We need our own 16 A three-phase plug: the straight, rewireable industrial kind that electricians fit to compressors, welders and extension leads. Figure on 200,000 a year. It carries three phases and earth at 380 to 415 V, to IEC 60309-1 and -2, and has to be IP44 when it's wired and plugged in. Keep it under 175 mm long and under 200 g, because it hangs off the socket.

The socket side is fixed by the standard. The shroud is 49.5 mm outside, at least 42.8 mm inside and 37 mm deep. In it stand three 5 mm phase pins, 36 mm long, and a 7 mm earth pin, 37 mm long, 90° apart on a 21.5 mm circle with earth at the bottom. There's a key below earth, 6 mm wide and 4.1 mm high. On top, the socket's lid drops behind a lug whose tip is 34 mm from the axis. At the other end, customers use four-core rubber cable from 7.1 to 15.5 mm over the sheath, with fine-stranded cores of 1 to 2.5 mm². People drag machines by the cable, so it must hold 80 N there, and 150 N when someone yanks the plug out by its body.

It gets wired on site, up ladders and in mud. Ordinary screwdrivers should do the whole job, nothing should drop off when it's opened, and nobody should be able to open it with bare hands. We're a plastics moulding shop with bar lathes and a small press. A mould can have three side slides at most. Assembly is by hand at a bench, and we have no welding or curing stations.

The designer's answer:

**What the socket and the cable fix**

The standard fixes the front: a 37 mm well with its pins and key. My freedom starts at the well's floor. I need four terminals, room to bend the cores, a seal and grip covering an 8.4 mm range of cable, and a joint that opens for wiring.

Load cases:
- 80 N on the cable, through grip and body to the lid's lug.
- 150 N on the body while unplugging, through the joint into the shroud.
- 50 N pushing one pin back as it enters a stiff contact.
- 0.8 N·m on a terminal screw and 4 N·m by hand on the cable gland.

**Choosing the body, the joint and the grip**

| Choice | Option | Verdict |
|---|---|---|
| Body | Cast aluminium | The three outer mouldings weigh about 90 g. Aluminium is 2.4 times as dense, so equal walls weigh about 215 g, over the limit before the pins are added. It also needs earthing. |
| | Moulded polyamide | Chosen: light and insulating |
| Joint | Two long screws | Loose parts on a ladder |
| | Screwed-on handle | Stops wherever the thread bottoms, yet the lid's lug must end opposite the key |
| | Quarter turn with a latch | Chosen: fixed end angle, no loose parts |
| Cable grip | Saddle with two screws | Two more screws to undo and lose |
| | Claws closed by a gland nut | Chosen: one hand-turned part covers the range |
| Terminals | Crimped | Needs a crimping tool |
| | Screw onto the core | Chosen |

**A joint that closes in 90° and needs a tool to open**

The handle slides over a spigot on the shroud and turns clockwise, seen from the cable end. Two lugs on the spigot run behind two ledges in the handle. The lugs differ in length and a coding rib blocks the wrong gap, so the lid's lug always finishes on top. The bearing is about 1.4 mm deep and 29 mm long in all, or 40 mm². At 150 N that is 3.8 MPa.

A 42 x 2 O-ring sits on a smaller step behind the lugs. It stands 23.3 mm from the axis and the ledges start at 23.55 mm, so it passes them untouched. In the 46 mm bore behind, the 2 mm cord has 1.7 mm of room: 15% squeeze.

A steel hairpin in a block under the handle springs into a notch 1.3 mm deep in the shroud's flange and bars the return. A 1 x 5.5 mm flat screwdriver, pushed up a slot beside the notch, rides a ramp and wedges the leaf back. The pocket lies outside the seal and drains through the block.

**Terminals that keep their screws**

Each pin ends in a 9 mm head with a 4.2 mm bore for the core and a radial M3.5 screw. The bore is wider than the screw, so the thread runs right through the wall and the tip can reach the core. The phase pins carry 16 / 19.6 = 0.8 A/mm².

A carrier traps all four heads against the shroud with one central screw. Its slots are 7.3 mm wide for the 7 mm screw heads and narrow to 5.9 mm outside them, so a loosened screw stays in. Neighbouring heads are 15.2 − 9 = 6.2 mm apart, with carrier walls between them. The earth pin's tip stands 1 mm ahead of the phases, to make first and break last.

**Gripping 7.1 and 15.5 mm with the same parts**

Six claws stand open at 15.8 mm. The nut's cone narrows 6.3 mm in radius over 12 mm, so 11 mm of nut travel pushes the claws' heels in by 5.8 mm. The thinnest cable needs about 5 mm. Pull on the cable presses the claws into the cone, not out of it.

This is where I spend the length. With 33 mm fingers, curved to an effective depth of 2.8 mm, the strain is 1.5 × 2.8 × 5 / 33² = 1.9%. With 20 mm fingers it would be 5%.

Sealing is a separate job, done by an elastic lip with a 6.4 mm hole and two tear-out rings, so that any cable stretches it by about 10 to 45%. Two catches in the nut's mouth overlap a collar on the handle by 0.5 mm and are meant to keep the nut captive.

**Materials and processes at 200,000 a year**

| Piece | Material | Process | What it asks of the shape |
|---|---|---|---|
| Shroud | PA6 V0 | Injection moulding, two slides | Draft in the bores; key cored out |
| Handle | PA6 V0 | Injection moulding, three slides and a lifter | One slide forms the block's slots and the lower lug track together, to stay within three |
| Carrier | PA6 V0 | Injection moulding, open and shut | Pockets and slots open along the pull |
| Gland nut | PA6 | Injection moulding, unscrewing sleeve | Sloped backs on the catches, to spring off the core |
| Claw ring | PA6 | Injection moulding | Moulded with the claws open |
| Cable seal | TPE | Injection moulding | Fed all round the lip, so no weld line crosses it |
| 3 phase pins, 1 earth pin | Brass C360 | Turning, then cross-drilling and tapping | Round heads |
| Locking leaf | Stainless spring steel 301 | Stamping | One bend, inside radius four thicknesses |
| Label | PET | Die cutting | Round corners |

The flame-retardant grade goes where plastic surrounds live parts. Bought parts are four M3.5 x 7 terminal screws, one 3.5 x 13 tapping screw and the O-ring.

**Putting it together at a bench**

1. Run the terminal screws into the pins and drop the heads into the carrier.
2. Push the loaded carrier into the shroud. Two ribs beside earth admit it one way only. Drive the central screw.
3. Grease and fit the O-ring; stick on the label.
4. Snap the leaf into the handle. Press in the cable seal, snap in the claw ring and run the nut on until its catches pass the handle's collar.
5. Push the handle onto the shroud and turn it until the leaf clicks.

Snaps, a press fit, one screw, the quarter turn and the label's own adhesive do the joining, so nothing needs welding or curing.

**Check against the brief**

| Target | Verdict |
|---|---|
| Socket sizes | Met at nominal size: 49.5 mm outside; 42.8 mm inside just above the floor's 0.6 mm corner radius, opening to 44.2 mm; 37 mm deep; pins, key and lug as given. But 42.8 mm is the minimum itself, so the well must be widened by its moulding tolerance before release |
| Under 175 mm long | Met: 157 mm with the nut slack, 146 mm tight |
| Under 200 g | Met: about 171 g, though 17 g over my working figure of 154 g |
| 7.1 to 15.5 mm cable | Met by geometry: claws open to 15.8 mm and close past 7.1 mm |
| 1 to 2.5 mm² cores | Met: the gap between the screw's tip and the bore's floor is 3.1 mm open and closes to 0.3 mm, for cores about 1.3 to 2.1 mm thick |
| 80 N on the cable | To be tested, for the teeth's bite and the lid's lug |
| 150 N on the body | Met by calculation: 3.8 MPa on the lugs, or 7.5 MPa if a skewed pull loads one ledge alone, with about 12 MPa of bending at that lug's root; damp PA6 yields at roughly 40 MPa |
| IP44 | To be tested; it holds only when wired and plugged in, as the pin holes have no seal |
| IEC 60309 heating and insulation | To be tested |
| Ordinary screwdrivers | Met, but it takes two: a cross-head for the terminals and a flat one for the latch |
| Nothing drops off | Met for the terminal screws, behind their 5.9 mm slots. Not shown for the nut: forced past its slack stop, it may ride over the catches' sloped backs. Their hold at 4 N·m has to be worked out, and the backs made steeper or the overlap deeper if it falls short |
| No opening by bare hand | To be tested: the latch needs a blade, but it must also hold against a forced turn |
| Three slides, no welding or curing | Met |

Two weak spots sit at the latch. It takes about 20 N at the leaf's tip to free, an estimate to be tested, and I rely on the screwdriver's wedge for that. And if someone grips the shroud while undoing a tight gland nut, 4 N·m at 28.4 mm puts 140 N end-on into the leaf. The instructions should say to grip the handle, and the leaf needs a test at that load.

design.py (build123d, millimetres) builds the pieces and their assembly, and ends with product, the parts list, where each made piece names the folder of its shop programs. Its other words: bodies: what moves as one, the first standing still; joins: how the copies of a body hold; joints: a tree, each at 0 in the pose drawn; after: joints that move first; holds_by: the pair that keeps a setting, or hand, or load; flexible: thin and springy; stops: copies that meet at the end of a range; followers: pushed along until they touch; order: each copy with the way it comes from, and how far; show: about six seconds of the product at work; stands: false if it is held, hung or bolted down; mounted: what a wall, door or bench holds; comes_out: pulls right out; limbs: a latch, tab or flap that bends as part of its piece; yearly: how many are made in a year; spec: the ratings, loads, sizes and flows of such a product; turn: leaves its place by turning; tools: tool points with their payload.

FILE: design.py
"""Straight industrial plug, 16 A, 3P+E, 6 h, IP44.

Each piece lies along X, pins toward +X, with x = 0 at the joint of shroud and handle.
Profiles are (x, radius); angles run about +X from the top.
"""
from math import cos, degrees, radians, sin, tan

from build123d import *


PLAY, DRAFT = 0.2, 0.6
BODY_R = 27.5

# Mating face, IEC 60309-2
SHROUD_R, SHROUD_END, FLOOR = 24.75, 40, 3
WELL_R, WELL_MOUTH_R = 21.4, 22.1
PIN_CIRCLE_R = 10.75
PHASE_D, PHASE_LENGTH, PHASE_ANGLES = 5, 36, (0, 90, 270)
EARTH_D, EARTH_LENGTH, EARTH_ANGLE = 7, 37, 180  # it stands ahead of the phases, to make first and break last
POLES = (*PHASE_ANGLES, EARTH_ANGLE)
TIP_R = 2.2
KEY_WIDTH, KEY_HEIGHT, KEY_LENGTH = 6, 4.1, 11

# Shroud and label
FLANGE = FLOOR
WAIST_R, WAIST_FROM, WAIST_TO = 24.45, 9.5, 31.5
TAB_R, TAB_WIDTH = 33, 20
LABEL_X, LABEL_WIDTH, LABEL_LENGTH, LABEL_T, LABEL_CORNER = 20.8, 19, 25, 0.2, 1.2
LABEL_R, LABEL_WRAP = WAIST_R - LABEL_T, LABEL_LENGTH / WAIST_R

# Quarter turn: the O-ring sits on a smaller step of the spigot, and so passes ledges and tracks without touching them
TURN, ENTRY_PLAY, RUNNING_PLAY = 90, 2, 0.25
SPIGOT_R, SPIGOT_BORE_R, SPIGOT_END, SEAL_BORE_R, SEAL_BORE_FROM = 23.3, 19.9, -11.1, 23, -7
ORING_BORE, ORING_CORD, ORING_SQUEEZE, GROOVE_FROM, GROOVE_TO = 42, 2, 0.3, -7.2, -9.8
LUG_R, LUG_FROM, LUG_TO, RAMP_RISE, RAMP_LENGTH = 25, -2.8, -5.1, 0.8, 5
MOUTH_R, TRACK_R, TRACK_FROM, TRACK_TO = SPIGOT_R + RUNNING_PLAY, LUG_R + RUNNING_PLAY, LUG_FROM + 0.1, LUG_TO - PLAY
TRACK_WIDTH, LEDGE_ANGLE = 15, 17  # a ledge reaches so far to each side of 12 h and of 6 h
LONG_LUG, SHORT_LUG = (-58, 58), (-30, LEDGE_ANGLE)  # from 12 h and from 6 h
CODE_RIB = (180 + SHORT_LUG[1] + TURN + ENTRY_PLAY, 360 + LONG_LUG[0] - 1)  # it leaves only one gap that passes the long lug
GAPS = ((LEDGE_ANGLE, 180 - LEDGE_ANGLE), (180 + LEDGE_ANGLE, CODE_RIB[0]), (CODE_RIB[1], 360 - LEDGE_ANGLE))
BOSS_D, BOSS_END, PILOT_D, BARRIER, BARRIER_HEIGHT = 7.4, -12.5, 2.8, 1.6, 7.5

# Handle
FLANK = [(0, 27.2), (-10, 26.4), (-21, 24.6), (-30, 22.6), (-42, 19.8), (-50, 18.2), (-58, 17.6), (-64, 17.6), (-69.3, 17.6)]
ROOM = [(-20, SEAL_BORE_R - 0.15), (-30, 20.5), (-42, 17.6), (-50, 16), (-57, 15.2), (-61, 14.9)]
SADDLE = [(0, BODY_R, 0), (-10, 26.9, 0.1), (-21, 25.5, 0.9), (-30, 23.5, 0.9),
          (-42, 20.6, 0.4), (-50, 18.9, 0.1), (-58, 18.3, 0)]  # x, radius, lift
PAD_END, PAD_LOW = -56.6, -9.8
SADDLE_SIDE = [(1, 30), (1, 4), (-1.5, 4), (-3.5, -8, 10), (-36, PAD_LOW, 60), (PAD_END, PAD_LOW, 3), (PAD_END, 4, 6), (-44, 30)]
SCOOP_SIDE = [(-60, 7.4), (-22, 11, 4), (-17, 31), (-60, 31)]
SCOOP_CONE = [(-47, 0), (-17.5, 30), (-61, 30), (-61, 0)]
SPINE, SPINE_ARC = [(0, 26), (0, BODY_R + 0.2), (-20, 26.7), (-21, 25.5)], 15
RIBS, RIB_R = [(-46, 19.2, 36), (-38, 21.1, 46), (-30, 23, 44)], 1.1  # x, radius, arc; the far side is alike
HOOK_R, HOOK_ROOT, HOOK_WIDTH, GUSSET_WIDTH = 34, 18.5, 5.4, 2
HOOK = [(-41.2, HOOK_ROOT), (-43.6, HOOK_R), (-41.2, HOOK_R), (-38.4, HOOK_ROOT)]
GUSSET = [[(-41.6, HOOK_R - 0.7), (-35.6, 27.9), (-26, 22.8)], (-40, HOOK_ROOT)]
BLOCK_LENGTH, MARK_X, MARK_LENGTH, MARK_ANGLE = 10, -5.1, 8.6, 30
COLLAR_X, COLLAR_R = FLANK[-1][0], 19
THREAD_D, PITCH, THREAD_FROM, TAIL, THREAD_LEAD = 36, 2, -71, -88, 0.8
SHOULDER_X, SHOULDER_R, SEAT_R, TAIL_BORE_R = -63, 11.5, 14.1, 14.9

# Gland nut, drawn fully slackened
NUT_MOUTH, NUT_END, NUT_TRAVEL, NUT_MOUTH_R = -68, -117, 11, 20.6
BARREL = [(-73.3, 22.8), (-84, 22.1), (-96, 20.6), (-105, 18.5), (-109.5, 17)]
CREST = (-72.2, 23)
RECESS_FLOOR = [(-84, 21.6), (-96, 20), (-105, 17.7), (-114, 14.6)]
RECESS_ANGLES, RECESS_FROM = (30, 150, 270), -86
CATCH_R, CATCH_WIDTH, CATCH_BACK = 18.5, 4.4, 0.6  # the slope of their backs lets them spring off the mould
NUT_THREAD_FROM, NUT_THREAD_TO, NUT_SHOULDER = THREAD_FROM - NUT_TRAVEL, TAIL + THREAD_LEAD - NUT_TRAVEL, TAIL - NUT_TRAVEL
CONE, CABLE_HOLE_R = ((-104, 14.7), (-116, 8.4)), 8.1
FLUTES, FLUTE_R, FLUTE_DEPTH = 12, 4, 0.3

# Claw ring and cable seal
CLAWS, RING_FROM, CLAW_ROOT, CLAW_TIP = 6, -66, -74, -107.3
RING_R, CLAW_T, BITE_R, CLAW_WIDTHS, CLAW_SWING = TAIL_BORE_R - PLAY, 1.9, 7.9, (10, 7), 10.8
RING_KEY, RING_KEY_R, BARB_WIDTH, BARB_LENGTH, BARB_R = 3, 15.7, 6, 2.2, 15.4
JAW_WIDTH, JAW_FROM, TEETH, TOOTH_PITCH, TOOTH_DEPTH = 3.6, -101, 3, 2.2, 0.5
TOOTH_STEP = 0.15  # each tooth stands back from the one before, so that they lie level on a middling cable
HEEL_Z, HEEL_R, HEEL_SLANT = 13.25, 3.7, 25
CLAW_INSIDE = [(RING_FROM, RING_R - CLAW_T + 0.1), (CLAW_TIP, RING_R - CLAW_T - 0.3)]
SEAL_GRIP, SEAL_SQUEEZE, RIM_BORE_R, WEB_T = 0.3, 0.5, 12.1, 1.4
LIP_X, LIP_R, LIP_ROOT_R = SHOULDER_X + 6, 3.2, 10
TEAR_RADII, TEAR_T = (4.2, 5.5), 0.25  # one ring is torn out for cables over 9.2, both for cables over 12

# Terminals and carrier
TERMINAL_D, TERMINAL_END, EDGE, SLEEVE_END = 9, -18.7, 0.3, -7.5
BORE_D, BORE_DEPTH = 4.2, 9  # wider than the screw, whose tip so reaches the bore's floor
SCREW_D, SCREW_PITCH, SCREW_LENGTH, SCREW_X, SCREW_SEAT, SCREW_TRAVEL = 3.5, 0.6, 7, -14.7, 8, 2.8
CARRIER_R, CARRIER_WALL, PLATE, PLATE_X = 22.1, 1.6, 2, TERMINAL_END - 0.15
HUB_D, HEAD_WELL_D, HEAD_SLOT, WINDOW, PIN_PLAY = 11, 7.2, 7.3, 5.9, 0.15
CODE_Y, CODE_Z, EARTH_COLLAR = HEAD_SLOT / 2 + 1, -17, 1.5

# Locking leaf, its pocket in the handle's block and its notch in the tab
LEAF_Z, POCKET_WIDTH, POCKET_HEIGHT, POCKET_DEPTH = -28.4, 16, 4.9, 8.2
LEAF_T, LEAF_WIDTH, LEAF_BEND, LEAF_SLANT, LEAF_SWING = 0.8, 4.5, 3.2, 9, 7.5
LEAF_FOOT, LEAF_ARM = 9.4, 11.3
BEND_X, BEND_Y = -POCKET_DEPTH + LEAF_T + LEAF_BEND, POCKET_WIDTH / 2 - 0.1 - LEAF_T - LEAF_BEND
LEAF_STOP, NIB_WIDTH, NIB_X, NIB_Z = 1.2, 4, -POCKET_DEPTH + LEAF_T + 0.3, LEAF_Z - LEAF_WIDTH / 2 + 0.5
NOTCH = [(0, -8), (1.3, -7.8), (1.3, -4), (0, 4.5)]  # its wall, square to the arm, clears the pressed leaf's tip; its floor backs the arm
BLADE_WIDTH, BLADE_DEPTH = 6, 2


def outline(*runs, plane=Plane.XZ):
    """A closed face through corners (u, v) or (u, v, fillet); a list among them is a smooth curve."""
    paths = [run if isinstance(run, list) else [run[:2]] for run in runs]
    with BuildSketch(plane) as face:
        with BuildLine():
            for path, after in zip(paths, paths[1:] + paths[:1]):
                if len(path) > 1:
                    Spline(path)
                Line(path[-1], after[0])
        make_face()
        for u, v, radius in (run for run in runs if isinstance(run, tuple) and len(run) == 3):
            fillet(face.vertices().sort_by_distance((u, v, 0))[0], radius)
    return face.sketch


def mirrored(corners, across):
    """The corners, followed by their images with coordinate `across` reversed."""
    return corners + [tuple(-v if k == across else v for k, v in enumerate(corner)) for corner in reversed(corners)]


def outward(angle):
    return Vector(0, 0, 1).rotate(Axis.X, angle)


def band(x0, x1, r0, r1):
    return outline((x0, r0), (x1, r0), (x1, r1), (x0, r1))


def tab_section():
    """The outline shared by the flange's tab and the handle's block."""
    half = TAB_WIDTH / 2
    with BuildSketch(Plane.YZ) as tab:
        Polygon((-half - 0.4, -22), (-half + 0.3, -TAB_R - 1), (half - 0.3, -TAB_R - 1), (half + 0.4, -22), align=None)
        Circle(TAB_R, mode=Mode.INTERSECT)
        fillet(tab.vertices().group_by(Axis.Y)[0], 1)
        Circle(MOUTH_R + 1, mode=Mode.SUBTRACT)
    return tab.sketch


def leaf_pocket():
    """A step at one end locates the leaf's foot and stops its arm; the lower lip is cut back for the screwdriver."""
    deep = POCKET_WIDTH / 2 - BEND_Y + LEAF_FOOT + PLAY
    with BuildPart() as room:
        for width, depth in ((POCKET_WIDTH, LEAF_STOP), (deep, POCKET_DEPTH)):
            with BuildSketch(Plane.ZY), Locations((LEAF_Z, POCKET_WIDTH / 2)):
                Rectangle(POCKET_HEIGHT, width, align=(Align.CENTER, Align.MAX))
            extrude(amount=depth, taper=DRAFT)
        with Locations((0, 0, LEAF_Z)):
            Box(0.6, 2 * BLADE_WIDTH, POCKET_HEIGHT, align=(Align.MAX, Align.CENTER, Align.MAX))
    return room.part


def make_label():
    with BuildPart() as label:
        with BuildSketch(Plane.XZ), Locations((LABEL_X, 0)):
            RectangleRounded(LABEL_WIDTH, 2 * WAIST_R * sin(LABEL_WRAP / 2), LABEL_CORNER)
        extrude(amount=BODY_R)
        revolve(band(0, SHROUD_END, LABEL_R, WAIST_R), Axis.X, mode=Mode.INTERSECT)
    return label.part


def label_recess():
    with BuildPart() as recess:
        with BuildSketch(), Locations((LABEL_X, 2 * PLAY - LABEL_R * cos(LABEL_WRAP / 2))):
            RectangleRounded(LABEL_WIDTH + 4 * PLAY, 10, 0.8, align=(Align.CENTER, Align.MAX))
        extrude(amount=BODY_R, both=True)
        revolve(band(0, SHROUD_END, LABEL_R, BODY_R), Axis.X, mode=Mode.INTERSECT)
    return recess.part


def bayonet_lug(start, end):
    """A ramp at its leading end draws the handle home."""
    lead, trail = (MOUTH_R * outward(angle).Y for angle in (start, end))
    plan = outline((LUG_FROM - RAMP_RISE, lead), (LUG_FROM, lead - RAMP_LENGTH), (LUG_FROM, trail), (LUG_TO, trail), (LUG_TO, lead), plane=Plane.XY)
    with BuildPart() as lug:
        extrude(plan, BODY_R, dir=(0, 0, 1))
        revolve(band(0, SPIGOT_END, SPIGOT_R - 1, LUG_R), Axis.X, mode=Mode.INTERSECT)
    return lug.part


def make_shroud():
    land_r, notch_top = SEAL_BORE_R - RUNNING_PLAY, LEAF_Z + POCKET_HEIGHT / 2 + RUNNING_PLAY
    with BuildPart() as shroud:
        revolve(outline((0, 0), (0, SPIGOT_BORE_R - 0.1, 0.3), (SPIGOT_END, SPIGOT_BORE_R), (SPIGOT_END, land_r, 0.5),
                        (LUG_TO, land_r), (LUG_TO, SPIGOT_R), (0, SPIGOT_R),
                        (0, BODY_R), (FLANGE, BODY_R, 0.6), (FLANGE, SHROUD_R, 0.4), (WAIST_FROM, SHROUD_R), (WAIST_FROM + 0.3, WAIST_R),
                        (WAIST_TO - 0.3, WAIST_R), (WAIST_TO, SHROUD_R), (SHROUD_END, SHROUD_R, 0.6), (SHROUD_END, WELL_MOUTH_R, 0.6),
                        (FLOOR, WELL_R, 0.6), (FLOOR, 0)), Axis.X)
        extrude(tab_section(), FLANGE, dir=(1, 0, 0))
        # Key at 6 h
        with BuildSketch(Plane.YZ.offset(SHROUD_END - KEY_LENGTH)):
            with Locations((0, -SHROUD_R)):
                SlotOverall(2 * KEY_HEIGHT, KEY_WIDTH, rotation=90)
            Circle(WELL_MOUTH_R + 1, mode=Mode.SUBTRACT)
        extrude(amount=KEY_LENGTH)
        with BuildSketch(Plane.XY.offset(-SHROUD_R - KEY_HEIGHT - 0.2)), Locations((SHROUD_END - KEY_LENGTH / 2, 0)):
            SlotOverall(KEY_LENGTH - 3.5, 2)  # the key is cored out from below
        extrude(amount=KEY_HEIGHT, taper=2, mode=Mode.SUBTRACT)
        add(label_recess(), mode=Mode.SUBTRACT)
        # O-ring groove, bayonet lugs, and the stop that meets the upper ledge's end
        revolve(band(GROOVE_FROM, GROOVE_TO, SEAL_BORE_R - ORING_CORD + ORING_SQUEEZE, LUG_R), Axis.X, mode=Mode.SUBTRACT)
        add([bayonet_lug(*LONG_LUG), Rot(X=180) * bayonet_lug(*SHORT_LUG)])
        revolve(Rot(X=LEDGE_ANGLE) * band(0, LUG_FROM, SPIGOT_R - 1, LUG_R), Axis.X, 8)
        # Two coding ribs at 6 h pass only the short walls of the carrier's earth pocket
        with BuildSketch(Plane.ZY), Locations((CODE_Z, CODE_Y), (CODE_Z, -CODE_Y)):
            Rectangle(SPIGOT_BORE_R + CODE_Z, BARRIER, align=(Align.MAX, Align.CENTER))
        extrude(amount=-SPIGOT_END, taper=DRAFT)
        # Barriers between the poles, and the boss for the carrier's screw
        for angle in (45, 135):
            with BuildSketch(Plane.ZY):
                Rectangle(2 * SPIGOT_BORE_R + 1, BARRIER, rotation=angle)
            extrude(amount=BARRIER_HEIGHT, taper=DRAFT)
        revolve(outline((0, 0), (0, BOSS_D / 2 + 0.15), (BOSS_END, BOSS_D / 2), (BOSS_END, 0)), Axis.X)
        revolve(outline((-0.5, 0), (-0.5, PILOT_D / 2 - 0.1), (BOSS_END, PILOT_D / 2 + 0.05), (BOSS_END, 0)), Axis.X, mode=Mode.SUBTRACT)
        # Sleeves guide the thin phase pins and locate the carrier
        with BuildSketch(Plane.YZ):
            for angle in PHASE_ANGLES:
                with PolarLocations(PIN_CIRCLE_R, 1, angle + 90):
                    Circle(TERMINAL_D / 2 + PLAY)
        extrude(amount=SLEEVE_END, taper=DRAFT)
        with BuildSketch(Plane.YZ.offset(FLOOR)):
            for angle in POLES:
                with PolarLocations(PIN_CIRCLE_R, 1, angle + 90):
                    Circle(((EARTH_D if angle == EARTH_ANGLE else PHASE_D) + PIN_PLAY) / 2)
        extrude(amount=SLEEVE_END - FLOOR, taper=-DRAFT, mode=Mode.SUBTRACT)
        # The leaf's notch; a screwdriver pushed up the slot beside it rides a ramp and wedges the leaf back
        extrude(outline(*NOTCH, plane=Plane.XY.offset(notch_top)), TAB_R, dir=(0, 0, -1), mode=Mode.SUBTRACT)
        extrude(outline((0, notch_top), (0.4, notch_top), (BLADE_DEPTH, LEAF_Z - 1), (BLADE_DEPTH, -TAB_R - 1), (0, -TAB_R - 1)),
                BLADE_WIDTH / 2, both=True, mode=Mode.SUBTRACT)
    return shroud.part


def saddle():
    """The raised collar over the handle's front, which runs back into a grip pad on each side."""
    with BuildPart() as scoop:
        extrude(outline(*SCOOP_SIDE), TAB_R, both=True)
        revolve(Rot(X=180) * outline(*SCOOP_CONE), Axis.X, mode=Mode.INTERSECT)
    with BuildPart() as skin:
        for x, radius, lift in SADDLE:
            with BuildSketch(Plane.YZ.offset(x)), Locations(Location((0, lift), -90)):
                Circle(radius)
        loft()
        extrude(outline(*SADDLE_SIDE), TAB_R, both=True, mode=Mode.INTERSECT)
        add(scoop.part, mode=Mode.SUBTRACT)
    return skin.part


def grip_rib(x, radius, arc):
    with BuildPart() as rib:
        with BuildSketch(Plane.XZ.rotated((-arc / 2, 0, 0))), Locations(Location((x, radius), -90)):
            Circle(RIB_R)
        revolve(axis=Axis.X, revolution_arc=arc)
        fillet(rib.faces().filter_by(GeomType.PLANE).edges(), 0.9)
    return rib.part


def hook():
    """The blade that the socket's lid holds."""
    with BuildPart() as blade:
        extrude(outline(*HOOK), HOOK_WIDTH / 2, both=True, taper=1)
        fillet(blade.edges().filter_by_position(Axis.Z, HOOK_ROOT + 1, HOOK_R + 1).filter_by(lambda edge: abs(edge.center().Y) > 1), 0.6)
    return blade.part


def index_mark():
    with BuildPart() as mark:
        with Locations(Pos(outward(MARK_ANGLE) * (BODY_R - 1) + (MARK_X, 0, 0)) * Rot(0, -2.2, -1.3)):
            Box(MARK_LENGTH, 2, 2)
        fillet(mark.edges(), 0.5)
    return mark.part


def tracks():
    with BuildPart() as room:
        with BuildSketch(Plane.YZ.offset(TRACK_TO)):
            Circle(TRACK_R)
            Rectangle(TRACK_WIDTH, 2 * BODY_R, mode=Mode.INTERSECT)
            Rectangle(TRACK_WIDTH, 2 * TAB_R, align=(Align.CENTER, Align.MAX))
        extrude(amount=TRACK_FROM - TRACK_TO)
        with Locations((NIB_X, 0, NIB_Z)):
            Box(NIB_X + POCKET_DEPTH, TRACK_WIDTH, TAB_R, align=(Align.MAX, Align.CENTER, Align.MAX))
    return room.part


def tail_bore():
    """The claw ring's bore, with two keyways."""
    with BuildPart() as room:
        revolve(outline((RING_FROM, 0), (RING_FROM, TAIL_BORE_R - 0.1), (TAIL + 1, TAIL_BORE_R + 0.1), (TAIL, BARB_R), (TAIL, 0)), Axis.X)
        with BuildSketch(Plane.ZY.offset(-RING_FROM)):
            Rectangle(2 * RING_KEY_R + PLAY, RING_KEY + PLAY)
        extrude(amount=RING_FROM - TAIL, taper=-DRAFT)
    return room.part


def make_handle():
    collar = [(COLLAR_X, CATCH_R), (COLLAR_X - CATCH_BACK * (COLLAR_R - CATCH_R), COLLAR_R), (THREAD_FROM + 1, COLLAR_R)]
    with BuildPart() as handle:
        revolve(Rot(X=180) * outline((0, 0), FLANK, *collar, (THREAD_FROM, THREAD_D / 2), (TAIL + THREAD_LEAD, THREAD_D / 2),
                                     (TAIL, THREAD_D / 2 - THREAD_LEAD), (TAIL, 0)), Axis.X)
        add(hook())
        fillet(handle.edges(Select.NEW), 0.8)
        add(saddle())
        for rib in RIBS:
            with Locations(Rot(X=90), Rot(X=-90)):
                add(grip_rib(*rib))
        extrude(outline(*GUSSET), GUSSET_WIDTH / 2, both=True)
        # Spine and index mark on the collar
        revolve(Rot(X=-SPINE_ARC / 2) * outline(*SPINE), Axis.X, SPINE_ARC)
        add(index_mark())
        extrude(tab_section(), BLOCK_LENGTH, dir=(-1, 0, 0))
        # Mouth, the O-ring's lead-in and bore, wiring room and seal seat; gaps for the lugs
        revolve(outline((0, 0), (0, MOUTH_R + 0.4), (-0.7, MOUTH_R + 0.05), (TRACK_TO - 0.1, MOUTH_R), (SEAL_BORE_FROM, SEAL_BORE_R + 0.02),
                        ROOM, (ROOM[-1][0], SHOULDER_R), (SHOULDER_X, SHOULDER_R), (SHOULDER_X, SEAT_R), (RING_FROM, SEAT_R + 0.05),
                        (RING_FROM, 0)), Axis.X, mode=Mode.SUBTRACT)
        gap = outline((0, SPIGOT_R), (0, TRACK_R + 0.1), (TRACK_TO, TRACK_R + 0.05), (TRACK_TO, SPIGOT_R))
        for start, end in GAPS:
            revolve(Rot(X=start) * gap, Axis.X, end - start, mode=Mode.SUBTRACT)
        # The claw ring's barbs snap into two windows, outside the seal
        add(tail_bore(), mode=Mode.SUBTRACT)
        with Locations((CLAW_ROOT - 0.1, 0, 0)):
            Box(BARB_LENGTH + 2 * PLAY, 2 * BODY_R, BARB_WIDTH + 3 * PLAY, align=(Align.MIN, Align.CENTER, Align.CENTER), mode=Mode.SUBTRACT)
        # The leaf's pocket; a nib on the springy bar between the block's two slots snaps over the leaf's foot
        add(leaf_pocket(), mode=Mode.SUBTRACT)
        sill = LEAF_Z - POCKET_HEIGHT / 2
        extrude(outline((NIB_X, sill), (NIB_X, NIB_Z), (NIB_X + 0.3, NIB_Z), (TRACK_TO, sill)), NIB_WIDTH / 2, both=True)
        add(tracks(), mode=Mode.SUBTRACT)
    return handle.part


def finger_recess(height, grow):
    """Its plan, which flares toward the rear end of the nut."""
    end = BARREL[-1][0]
    edge = [(RECESS_FROM + grow, 6.9 + grow, 2.4), (end + 0.8 + grow / 3, 10.2 + grow, 4), (end - 1.5, 17)]
    return outline(*mirrored(edge, 1), plane=Plane.XY.offset(height))


def nut_catches():
    """Two ribs, whose hooked ends snap over the handle's collar and keep the nut captive."""
    rib_r, root_r, half = COLLAR_R + 0.3, NUT_MOUTH_R + 0.3, CATCH_WIDTH / 2
    side = outline((NUT_MOUTH, root_r), (NUT_MOUTH, COLLAR_R), (NUT_MOUTH - 0.8, CATCH_R), (COLLAR_X, CATCH_R),
                   (COLLAR_X - CATCH_BACK * (rib_r - CATCH_R), rib_r), (NUT_THREAD_FROM, rib_r - 0.15), (NUT_THREAD_FROM, root_r))
    plan = outline(*mirrored([(NUT_MOUTH, half), (NUT_THREAD_FROM, half + 0.3)], 1), plane=Plane.XY)
    with BuildPart() as ribs:
        revolve(Rot(X=90) * side, Axis.X)
        extrude(plan, BODY_R, both=True, mode=Mode.INTERSECT)
    return ribs.part


def make_gland_nut():
    (barrel_from, barrel_r), (barrel_to, _) = BARREL[0], BARREL[-1]
    neck_x, neck_r = RECESS_FLOOR[-1]
    (cone_x, cone_r), (throat_x, _) = CONE
    with BuildPart() as nut:
        revolve(Rot(X=-30) * outline((NUT_MOUTH, 0), (NUT_MOUTH, barrel_r - 0.9, 0.6), CREST,
                                     (barrel_from + 0.2, CREST[1]), BARREL, (barrel_to, 0)), Axis.X)
        for angle in RECESS_ANGLES:
            loft([Rot(X=angle) * finger_recess(*level) for level in ((8, -2.5), (24, 0.8))], mode=Mode.SUBTRACT)
        revolve(Rot(X=-30) * outline((RECESS_FLOOR[0][0], 0), RECESS_FLOOR, (neck_x, neck_r - 0.7),
                                     (NUT_END, neck_r - 1.1, 1.6), (NUT_END, 0)), Axis.X)
        # Skirt in which the handle's collar travels, thread, closing cone and cable hole
        revolve(Rot(X=15) * outline((NUT_MOUTH, 0), (NUT_MOUTH, NUT_MOUTH_R), (NUT_THREAD_FROM + 7, NUT_MOUTH_R - 0.1),
                                    (NUT_THREAD_FROM, COLLAR_R), (NUT_THREAD_FROM, THREAD_D / 2), (NUT_THREAD_TO - PLAY, THREAD_D / 2),
                                    (NUT_SHOULDER, THREAD_D / 2 - 0.6), (NUT_SHOULDER, 16.4), (cone_x, cone_r + 1.2), *CONE,
                                    (throat_x, CABLE_HOLE_R), (NUT_END + 0.6, CABLE_HOLE_R), (NUT_END, CABLE_HOLE_R + 0.6), (NUT_END, 0)),
                Axis.X, mode=Mode.SUBTRACT)
        # The cable presses the claws' heels into flutes in the cone: a detent that keeps the nut tight
        for k in range(FLUTES):
            for x, radius in CONE:
                with BuildSketch(Plane.YZ.offset(x)):
                    with PolarLocations(radius + FLUTE_DEPTH - FLUTE_R, 1, k * 360 / FLUTES), Locations(Rot(Z=180)):
                        Circle(FLUTE_R)
            loft(mode=Mode.SUBTRACT)
        add(nut_catches())
    return nut.part


def claw():
    """A wide springy finger with a narrow toothed jaw, whose crowned heel rides in the nut's flutes."""
    root, tip = (width / 2 for width in CLAW_WIDTHS)
    crests = [(JAW_FROM - k * TOOTH_PITCH, BITE_R + k * TOOTH_STEP) for k in range(TEETH)]
    teeth = [corner for x, r in crests for corner in ((x + 0.2, r + TOOTH_DEPTH), (x, r), (x - 0.4, r))]
    side = outline((CLAW_ROOT, RING_R - 1), (JAW_FROM + 8, RING_R - 1), (JAW_FROM + 1, BITE_R + 1.5), *teeth[1:],
                   (CLAW_TIP, crests[-1][1] + TOOTH_DEPTH), (CLAW_TIP, RING_R + 1), (CLAW_ROOT, RING_R + 1))
    plan = outline(*mirrored([(CLAW_ROOT, root), (JAW_FROM + 2, tip), (JAW_FROM - 1.5, JAW_WIDTH / 2 + 0.4)], 1), plane=Plane.XY)
    with BuildPart() as jaw:
        with BuildSketch(Plane.YZ.offset(CLAW_TIP)):
            SlotOverall(2 * HEEL_Z, 2 * HEEL_R, rotation=90)
        extrude(amount=CLAW_ROOT - CLAW_TIP, dir=(1, 0, tan(radians(HEEL_SLANT))))
        # Bevelled flanks spare the sheath and let the jaws close up
        with BuildSketch(Plane.YZ.offset(CLAW_TIP)):
            Polygon(*mirrored([(JAW_WIDTH / 4, BITE_R - 0.5), (JAW_WIDTH / 2, BITE_R + 1.4), (JAW_WIDTH / 2, RING_R + 1)], 0), align=None)
        extrude(amount=CLAW_ROOT - CLAW_TIP, taper=DRAFT, mode=Mode.INTERSECT)
        revolve(Rot(X=-90) * side, Axis.X, 180, mode=Mode.INTERSECT)
    with BuildPart() as finger:
        extrude(plan, RING_R + 1, dir=(0, 0, 1))
        revolve(Rot(X=180) * outline((RING_FROM, 0), *CLAW_INSIDE, (CLAW_TIP, 0)), Axis.X, mode=Mode.SUBTRACT)
        add(jaw.part)
        revolve(Rot(X=180) * outline((CLAW_ROOT, 0), (CLAW_ROOT, RING_R), (CLAW_TIP, RING_R - 0.3), (CLAW_TIP, 0)), Axis.X, mode=Mode.INTERSECT)
    return finger.part


def make_claw_ring():
    """Two keys take the cable's twist; two barbs keep the ring pressed on the seal's rim while the nut is slack."""
    barb = outline((CLAW_ROOT, RING_R - 0.2), (CLAW_ROOT, BARB_R), (CLAW_ROOT + 0.4, BARB_R), (CLAW_ROOT + BARB_LENGTH, RING_R - 0.2))
    arc = degrees(BARB_WIDTH / BARB_R)
    with BuildPart() as ring:
        revolve(Rot(X=30) * outline((RING_FROM, 0), (RING_FROM, RING_R - 0.1), (CLAW_ROOT, RING_R), (CLAW_ROOT, 0)), Axis.X)
        revolve(Rot(X=30) * outline((RING_FROM, 0), *CLAW_INSIDE, (CLAW_TIP, 0)), Axis.X, mode=Mode.SUBTRACT)
        with Locations(*[Rot(X=k * 360 / CLAWS) for k in range(CLAWS)]):
            add(claw())
        with BuildSketch(Plane.YZ.offset(CLAW_ROOT)), PolarLocations(RING_KEY_R - 0.8, 2, 90):
            Rectangle(1.6, RING_KEY)
        extrude(amount=RING_FROM - CLAW_ROOT, taper=DRAFT)
        for angle in (90, 270):
            revolve(Rot(X=angle - arc / 2) * barb, Axis.X, arc)
    return ring.part


def lip_inside(radius):
    """The x of the seal's cone at this radius, on the cable's side."""
    return LIP_X - WEB_T - (LIP_X - SHOULDER_X) * (radius - LIP_R) / (LIP_ROOT_R - LIP_R)


def make_cable_seal():
    """A rim that the claw ring squeezes against the handle's shoulder, and a conical lip for cables of 7.1 to 15.5.
    Two notches part it into tear-out rings, so that it stretches by 10 to 45% on any of them."""
    rim_r, back = SEAT_R + SEAL_GRIP, RING_FROM - SEAL_SQUEEZE
    with BuildPart() as seal:
        revolve(outline((SHOULDER_X, LIP_ROOT_R), (SHOULDER_X, rim_r, 1), (back, rim_r), (back, RIM_BORE_R + 0.3),
                        (SHOULDER_X - WEB_T, RIM_BORE_R, 0.5), (SHOULDER_X - WEB_T, LIP_ROOT_R), (lip_inside(LIP_R), LIP_R),
                        (LIP_X, LIP_R), (LIP_X, LIP_R + 0.5)), Axis.X)
        for radius in TEAR_RADII:
            revolve(band(lip_inside(radius) + TEAR_T, LIP_X, radius + TEAR_T, LIP_ROOT_R), Axis.X, mode=Mode.SUBTRACT)
    return seal.part


def pin(diameter, length, shoulder):
    """A pillar terminal: the screw presses the core onto the round floor of the bore."""
    tip, head = FLOOR + length, TERMINAL_D / 2
    bottom, bore = TERMINAL_END + BORE_DEPTH, BORE_D / 2
    with BuildPart() as contact:
        revolve(Rot(X=180) * outline((tip, 0), (tip, diameter / 2, TIP_R), (shoulder, diameter / 2),
                                     (shoulder, head - EDGE), (shoulder - EDGE, head), (TERMINAL_END + EDGE, head), (TERMINAL_END, head - EDGE),
                                     (TERMINAL_END, bore + EDGE), (TERMINAL_END + EDGE, bore), (bottom, bore),
                                     (bottom + bore / tan(radians(70)), 0)), Axis.X)
        with BuildSketch(), Locations((SCREW_X, 0)):
            Circle(SCREW_D / 2)
        extrude(amount=TERMINAL_D, mode=Mode.SUBTRACT)
    return contact.part


def make_phase_pin():
    return pin(PHASE_D, PHASE_LENGTH, SLEEVE_END)


def make_earth_pin():
    return pin(EARTH_D, EARTH_LENGTH, 0)


def keyhole(wall, taper):
    """A terminal's round pocket and the slot that holds its screw's head, grown by a wall."""
    half, length = HEAD_SLOT / 2 + wall, -PLAY - PLATE_X
    lips = [(half, CARRIER_R - 1.9), (WINDOW / 2, CARRIER_R - 1.2), (WINDOW / 2, CARRIER_R + 2)]
    edge = [(half, PIN_CIRCLE_R), *([(half, CARRIER_R + 1)] if wall else lips)]
    with BuildPart() as body:
        with BuildSketch(Plane.YZ.offset(PLATE_X)), Locations((0, PIN_CIRCLE_R)):
            Circle((TERMINAL_D + PIN_PLAY) / 2 + wall)
        extrude(amount=length, taper=taper)
        with BuildSketch(Plane.YZ.offset(PLATE_X)):
            Polygon(*mirrored(edge, 0), align=None)
        extrude(amount=length, taper=taper)
    return body.part


def make_carrier():
    back, step = PLATE_X - PLATE, SPIGOT_END - 2 * PLAY
    poles, mouth = [Rot(X=angle) for angle in POLES], BORE_D / 2 + 1.2
    with BuildPart() as carrier:
        revolve(band(back, PLATE_X, 0, CARRIER_R + 3), Axis.X)
        with Locations(*poles):
            add(keyhole(CARRIER_WALL + 0.3, DRAFT))
        revolve(outline((PLATE_X, 0), (PLATE_X, HUB_D / 2 + 0.1), (BOSS_END, HUB_D / 2), (BOSS_END, 0)), Axis.X)
        revolve(outline((back, 0), (back, CARRIER_R + 0.05), (step, CARRIER_R - 0.05),
                        (step, SPIGOT_BORE_R - 0.2), (0, SPIGOT_BORE_R - 0.3), (0, 0)), Axis.X, mode=Mode.INTERSECT)
        # Pockets, whose lips keep the screws in; funnels for the cores; a well for the central screw
        with Locations(*poles):
            add(keyhole(0, -DRAFT), mode=Mode.SUBTRACT)
        funnel = outline((back, 0), (back, mouth), (PLATE_X - 0.6, BORE_D / 2), (PLATE_X, BORE_D / 2), (PLATE_X, 0))
        for pole in poles:
            place = pole * Pos(Z=PIN_CIRCLE_R)
            revolve(place * funnel, Axis.X.located(place), mode=Mode.SUBTRACT)
        revolve(outline((back, 0), (back, HEAD_WELL_D / 2 + 0.1), (BOSS_END - PLATE, HEAD_WELL_D / 2), (BOSS_END - PLATE, 1.9),
                        (BOSS_END, 1.9), (BOSS_END, 0)), Axis.X, mode=Mode.SUBTRACT)
        # Earth: its walls are cut back for the shroud's coding ribs, and a collar marks its funnel
        extrude(outline((0, CODE_Z + 0.3), (step, CODE_Z + 0.15), (step, -CARRIER_R), (0, -CARRIER_R)), TERMINAL_D, both=True, mode=Mode.SUBTRACT)
        place = Rot(X=EARTH_ANGLE) * Pos(Z=PIN_CIRCLE_R)
        revolve(place * outline((back, mouth), (back - EARTH_COLLAR, mouth + 0.3), (back - EARTH_COLLAR, mouth + 1.4), (back, mouth + 1.6)),
                Axis.X.located(place))
    return carrier.part


def make_locking_leaf():
    """A hairpin: its foot lies on the pocket's floor, its bend against the end wall, and its slanted arm is the pawl."""
    radius = LEAF_BEND + LEAF_T / 2
    with BuildPart() as leaf:
        with BuildLine() as path:
            foot = Line((BEND_X - radius, BEND_Y - LEAF_FOOT), (BEND_X - radius, BEND_Y))
            bend = JernArc(foot @ 1, (0, 1), radius, LEAF_SLANT - 180)
            PolarLine(bend @ 1, LEAF_ARM, LEAF_SLANT - 90)
        with BuildSketch(Plane(foot @ 0, x_dir=(1, 0, 0), z_dir=(0, 1, 0))):
            Rectangle(LEAF_T, LEAF_WIDTH)
        sweep(path=path.wire())
    return leaf.part


def pan_screw(d, length, head_d, head_h, point, tip_d):
    """A bought pan head screw with a cross recess."""
    with BuildPart() as screw:
        revolve(outline((0, -length), (tip_d / 2, -length), (d / 2, point - length), (d / 2, 0), (head_d / 2, 0),
                        [(head_d / 2, 0.56 * head_h), (head_d / 4, 0.9 * head_h), (0, head_h)]), Axis.Z)
        for angle in (0, 90):
            extrude(Rot(Z=angle) * outline(*mirrored([(2.3, head_h + 0.1), (0.6, 0.7)], 0)), 0.45, both=True, mode=Mode.SUBTRACT)
    return screw.part


def make_o_ring():
    with BuildPart() as ring:
        Torus((ORING_BORE + ORING_CORD) / 2, ORING_CORD / 2)
    return ring.part


AXIS = Pos(Z=TAB_R)
PIN_PLACES = [AXIS * Rot(X=angle) * Pos(Z=PIN_CIRCLE_R) for angle in POLES]
SCREW_PLACES = [place * Pos(SCREW_X, 0, SCREW_SEAT) for place in PIN_PLACES]

if __name__ == "__main__":
    phase_pin = make_phase_pin()
    terminal_screw = pan_screw(SCREW_D, SCREW_LENGTH, head_d=7, head_h=2.6, point=0.65, tip_d=2.2)
    carrier_screw = pan_screw(3.5, 13, head_d=6.6, head_h=2.9, point=2.8, tip_d=0.7)
    assembly = Compound(children=[
        AXIS * make_shroud(),  # Shroud-1
        AXIS * make_label(),  # Label-1
        *[place * phase_pin for place in PIN_PLACES[:3]],  # Phase pin
        PIN_PLACES[3] * make_earth_pin(),  # Earth pin-1
        *[place * terminal_screw for place in SCREW_PLACES],  # Terminal screw
        AXIS * make_carrier(),  # Carrier-1
        AXIS * Pos(X=BOSS_END - PLATE) * Rot(Y=-90) * carrier_screw,  # Carrier screw-1
        AXIS * Pos(X=(GROOVE_FROM + GROOVE_TO) / 2) * Rot(Y=90) * make_o_ring(),  # O-ring-1
        AXIS * make_handle(),  # Handle-1
        AXIS * Pos(Z=LEAF_Z) * make_locking_leaf(),  # Locking leaf-1
        AXIS * make_cable_seal(),  # Cable seal-1
        AXIS * make_claw_ring(),  # Claw ring-1
        AXIS * make_gland_nut(),  # Gland nut-1
    ])


def thread(male, start, end):
    return [{"male": male, "d": THREAD_D, "pitch": PITCH, "from": [start, 0, 0], "to": [end, 0, 0]}]


def claw_limb(number, angle):
    """One finger of the claw ring, which bends inward about its root."""
    edge = [(JAW_WIDTH / 2 + PLAY, BITE_R - 0.4), (CLAW_WIDTHS[0] / 2, 11.5), (CLAW_WIDTHS[0] / 2, RING_R)]
    room = (Rot(X=angle) * outline(*mirrored(edge, 0), plane=Plane.YZ)).bounding_box()
    return {"name": f"claw {number}", "of": "Claw ring-1",
            "box": [[CLAW_TIP - 1, room.min.Y, room.min.Z], [CLAW_ROOT - 0.1, room.max.Y, room.max.Z]],
            "at": outward(angle) * (RING_R - CLAW_T / 2) + (CLAW_ROOT, 0, TAB_R), "axis": outward(angle + 90), "range": [0, CLAW_SWING]}


GREY, BACK, FRONT = "#a3aaad plastic", [-1, 0, 0], [1, 0, 0]
HANDLE_THREAD, NUT_THREAD = thread(True, TAIL, THREAD_FROM), thread(False, NUT_THREAD_FROM, NUT_THREAD_TO)
TAPPED = [{"male": False, "d": SCREW_D, "pitch": SCREW_PITCH, "from": [SCREW_X, 0, TERMINAL_D / 2], "to": [SCREW_X, 0, 0]}]
NUT_TURN, SCREW_TURN = 360 * NUT_TRAVEL / PITCH, round(360 * SCREW_TRAVEL / SCREW_PITCH)
TERMINALS, OPENING = range(1, len(POLES) + 1), 38

product = {
    "name": "Industrial plug 16 A, 3P+E, 6 h, IP44",
    "yearly": 200000,
    "pieces": {
        "Shroud": {"folder": "shroud", "material": "PA6 V0", "finish": "#ad2a28 plastic"},
        "Handle": {"folder": "handle", "material": "PA6 V0", "finish": GREY, "threads": HANDLE_THREAD},
        "Gland nut": {"folder": "gland_nut", "material": "PA6", "finish": GREY, "threads": NUT_THREAD},
        "Carrier": {"folder": "carrier", "material": "PA6 V0", "finish": "white plastic"},
        "Claw ring": {"folder": "claw_ring", "material": "PA6", "finish": "white plastic"},
        "Cable seal": {"folder": "cable_seal", "material": "TPE", "finish": "black rubber"},
        "Phase pin": {"folder": "phase_pin", "material": "brass C360", "finish": "brass", "threads": TAPPED},
        "Earth pin": {"folder": "earth_pin", "material": "brass C360", "finish": "brass", "threads": TAPPED},
        "Locking leaf": {"folder": "locking_leaf", "material": "stainless spring steel 301", "finish": "stainless steel", "flexible": True},
        "Label": {"folder": "label", "material": "PET", "finish": "#e4e6ea plastic"},
        "Terminal screw": {"bought": f"cross-recessed pan head screw M{SCREW_D}x{SCREW_LENGTH}, flat point",
                           "material": "steel", "finish": "zinc steel", "grams": 1,
                           "threads": [{"male": True, "d": SCREW_D, "pitch": SCREW_PITCH, "from": [0, 0, 0], "to": [0, 0, -SCREW_LENGTH]}]},
        "Carrier screw": {"bought": "TAPPING 3.5x13"},
        "O-ring": {"bought": f"ORING {ORING_BORE}x{ORING_CORD}"}},  # fitted with silicone grease
    "bodies": {"front": ["Shroud-1"], "handle": ["Handle-1", "Locking leaf-1", "Cable seal-1", "Claw ring-1"], "nut": ["Gland nut-1"],
               **{f"screw {n}": [f"Terminal screw-{n}"] for n in TERMINALS}},
    "joins": [["Label-1", "Shroud-1", "glue"],  # self-adhesive
              ["Locking leaf-1", "Handle-1", "snap"],
              ["Claw ring-1", "Handle-1", "snap"],
              ["Gland nut-1", "Handle-1", "snap"],  # the catches only keep it captive; the thread carries the load
              ["Cable seal-1", "Handle-1", "press"]],
    "joints": [
        # The leaf holds the turn and the lugs hold the slide, which is free only in the last 15 degrees of the turn
        {"name": "bayonet", "type": "turn-slide", "on": "front", "moves": "handle", "at": AXIS.position, "axis": FRONT,
         "range": {"turn": [-TURN, 0], "slide": [-OPENING, 0]}, "comes_out": True,
         "after": {"latch": LEAF_SWING, "bayonet.turn": -TURN}, "holds_by": ["Locking leaf-1", "Shroud-1"]},
        {"name": "gland", "type": "screw", "on": "handle", "moves": "nut", "at": (AXIS * Pos(X=TAIL)).position, "axis": FRONT, "pitch": PITCH,
         "range": [0, NUT_TURN]},  # on a cable, the claws' heels catch in the nut's flutes
        *[{"name": f"terminal {n}", "type": "screw", "on": "front", "moves": f"screw {n}", "at": place.position, "axis": -outward(angle),
           "pitch": SCREW_PITCH, "range": [0, SCREW_TURN]} for n, place, angle in zip(TERMINALS, SCREW_PLACES, POLES)]],
    "stops": [{"joint": "bayonet.turn", "at": 0, "between": ["Handle-1", "Shroud-1"]},
              {"joint": "gland", "at": 0, "between": ["Gland nut-1", "Handle-1"]},
              {"joint": "gland", "at": NUT_TURN, "between": ["Gland nut-1", "Handle-1"]}],
    "limbs": [{"name": "latch", "of": "Locking leaf-1", "box": [[BEND_X, -POCKET_WIDTH / 2, -LEAF_WIDTH], [FLANGE, POCKET_WIDTH / 2, LEAF_WIDTH]],
               "at": [BEND_X, BEND_Y + LEAF_BEND + LEAF_T / 2, TAB_R + LEAF_Z], "axis": [0, 0, -1], "range": [0, LEAF_SWING]},
              *[claw_limb(k + 1, k * 360 / CLAWS) for k in range(CLAWS)]],
    "followers": [{"joint": f"claw {k + 1}", "between": [f"claw {k + 1}", "Gland nut-1"], "toward": -1} for k in range(CLAWS)],
    "order": [
        {"put": ["Shroud-1"]},
        {"group": "insert", "steps": [
            {"put": ["Carrier-1"]},
            *[step for n, angle, contact in zip(TERMINALS, POLES, ("Phase pin-1", "Phase pin-2", "Phase pin-3", "Earth pin-1")) for step in (
                {"group": f"contact {n}", "steps": [{"put": [contact]}, {"put": [f"Terminal screw-{n}"], "from": outward(angle), "travel": 10}]},
                {"put": [f"@contact {n}"], "from": FRONT, "travel": 25})]]},
        {"put": ["@insert"], "from": BACK, "travel": 65},
        {"put": ["Carrier screw-1"], "from": BACK, "travel": 25},
        {"put": ["O-ring-1"], "from": BACK, "travel": 25},
        {"put": ["Label-1"], "from": [0, -1, 0], "travel": 15},
        {"group": "rear", "steps": [
            {"put": ["Handle-1"]},
            {"put": ["Locking leaf-1"], "from": FRONT, "travel": 15},
            {"put": ["Cable seal-1"], "from": BACK, "travel": 35},
            {"put": ["Claw ring-1"], "from": BACK, "travel": 30},
            {"put": ["Gland nut-1"], "from": BACK, "travel": 45}]},
        {"put": ["@rear"], "from": BACK, "travel": 30, "turn": {"at": AXIS.position, "axis": FRONT, "angle": -TURN}}],
    "show": [{"move": {"latch": LEAF_SWING}, "seconds": 0.3},
             {"move": {"bayonet.turn": -TURN}, "seconds": 0.7},
             {"move": {"bayonet.slide": -OPENING, "latch": 0}, "seconds": 0.8},
             {"move": {f"terminal {n}": SCREW_TURN for n in TERMINALS}, "seconds": 1.2},
             {"move": {"bayonet.slide": 0, "latch": LEAF_SWING}, "seconds": 0.8},  # on closing, the tab presses the leaf back
             {"move": {"bayonet.turn": 0}, "seconds": 0.7},
             {"move": {"latch": 0}, "seconds": 0.2},
             {"move": {"gland": NUT_TURN}, "seconds": 2.2}],
    "stands": False, "mounted": ["Shroud-1"],  # held by a hand or by the socket, not fixed
    # IP44 holds when wired and plugged in, as the pin holes have no seal; 10 kA holds behind the supply's 16 A fuse
    "spec": {"volts": 400, "amps": 16, "hz": 50, "ka": 10, "watts_lost": 0.8, "ip": "IP44", "size": [157, 55, 67],
             "grams": 154,
             "mates": [["Shroud-1", "CEE 16 4 plug"]],
             # The cable's pull reaches the nut through the claws
             "loads": [{"on": "Gland nut-1", "newtons": 80, "way": BACK}, {"on": "Handle-1", "newtons": 150, "way": BACK},
                       {"on": "Earth pin-1", "newtons": 50, "way": BACK},
                       {"joint": "gland", "newton_metres": 4}, {"joint": "terminal 1", "newton_metres": 0.8}],
             "swap": {"pull": BACK, "grip": "Handle-1", "release": "lift the socket's lid", "live": True, "tools": False}},
}
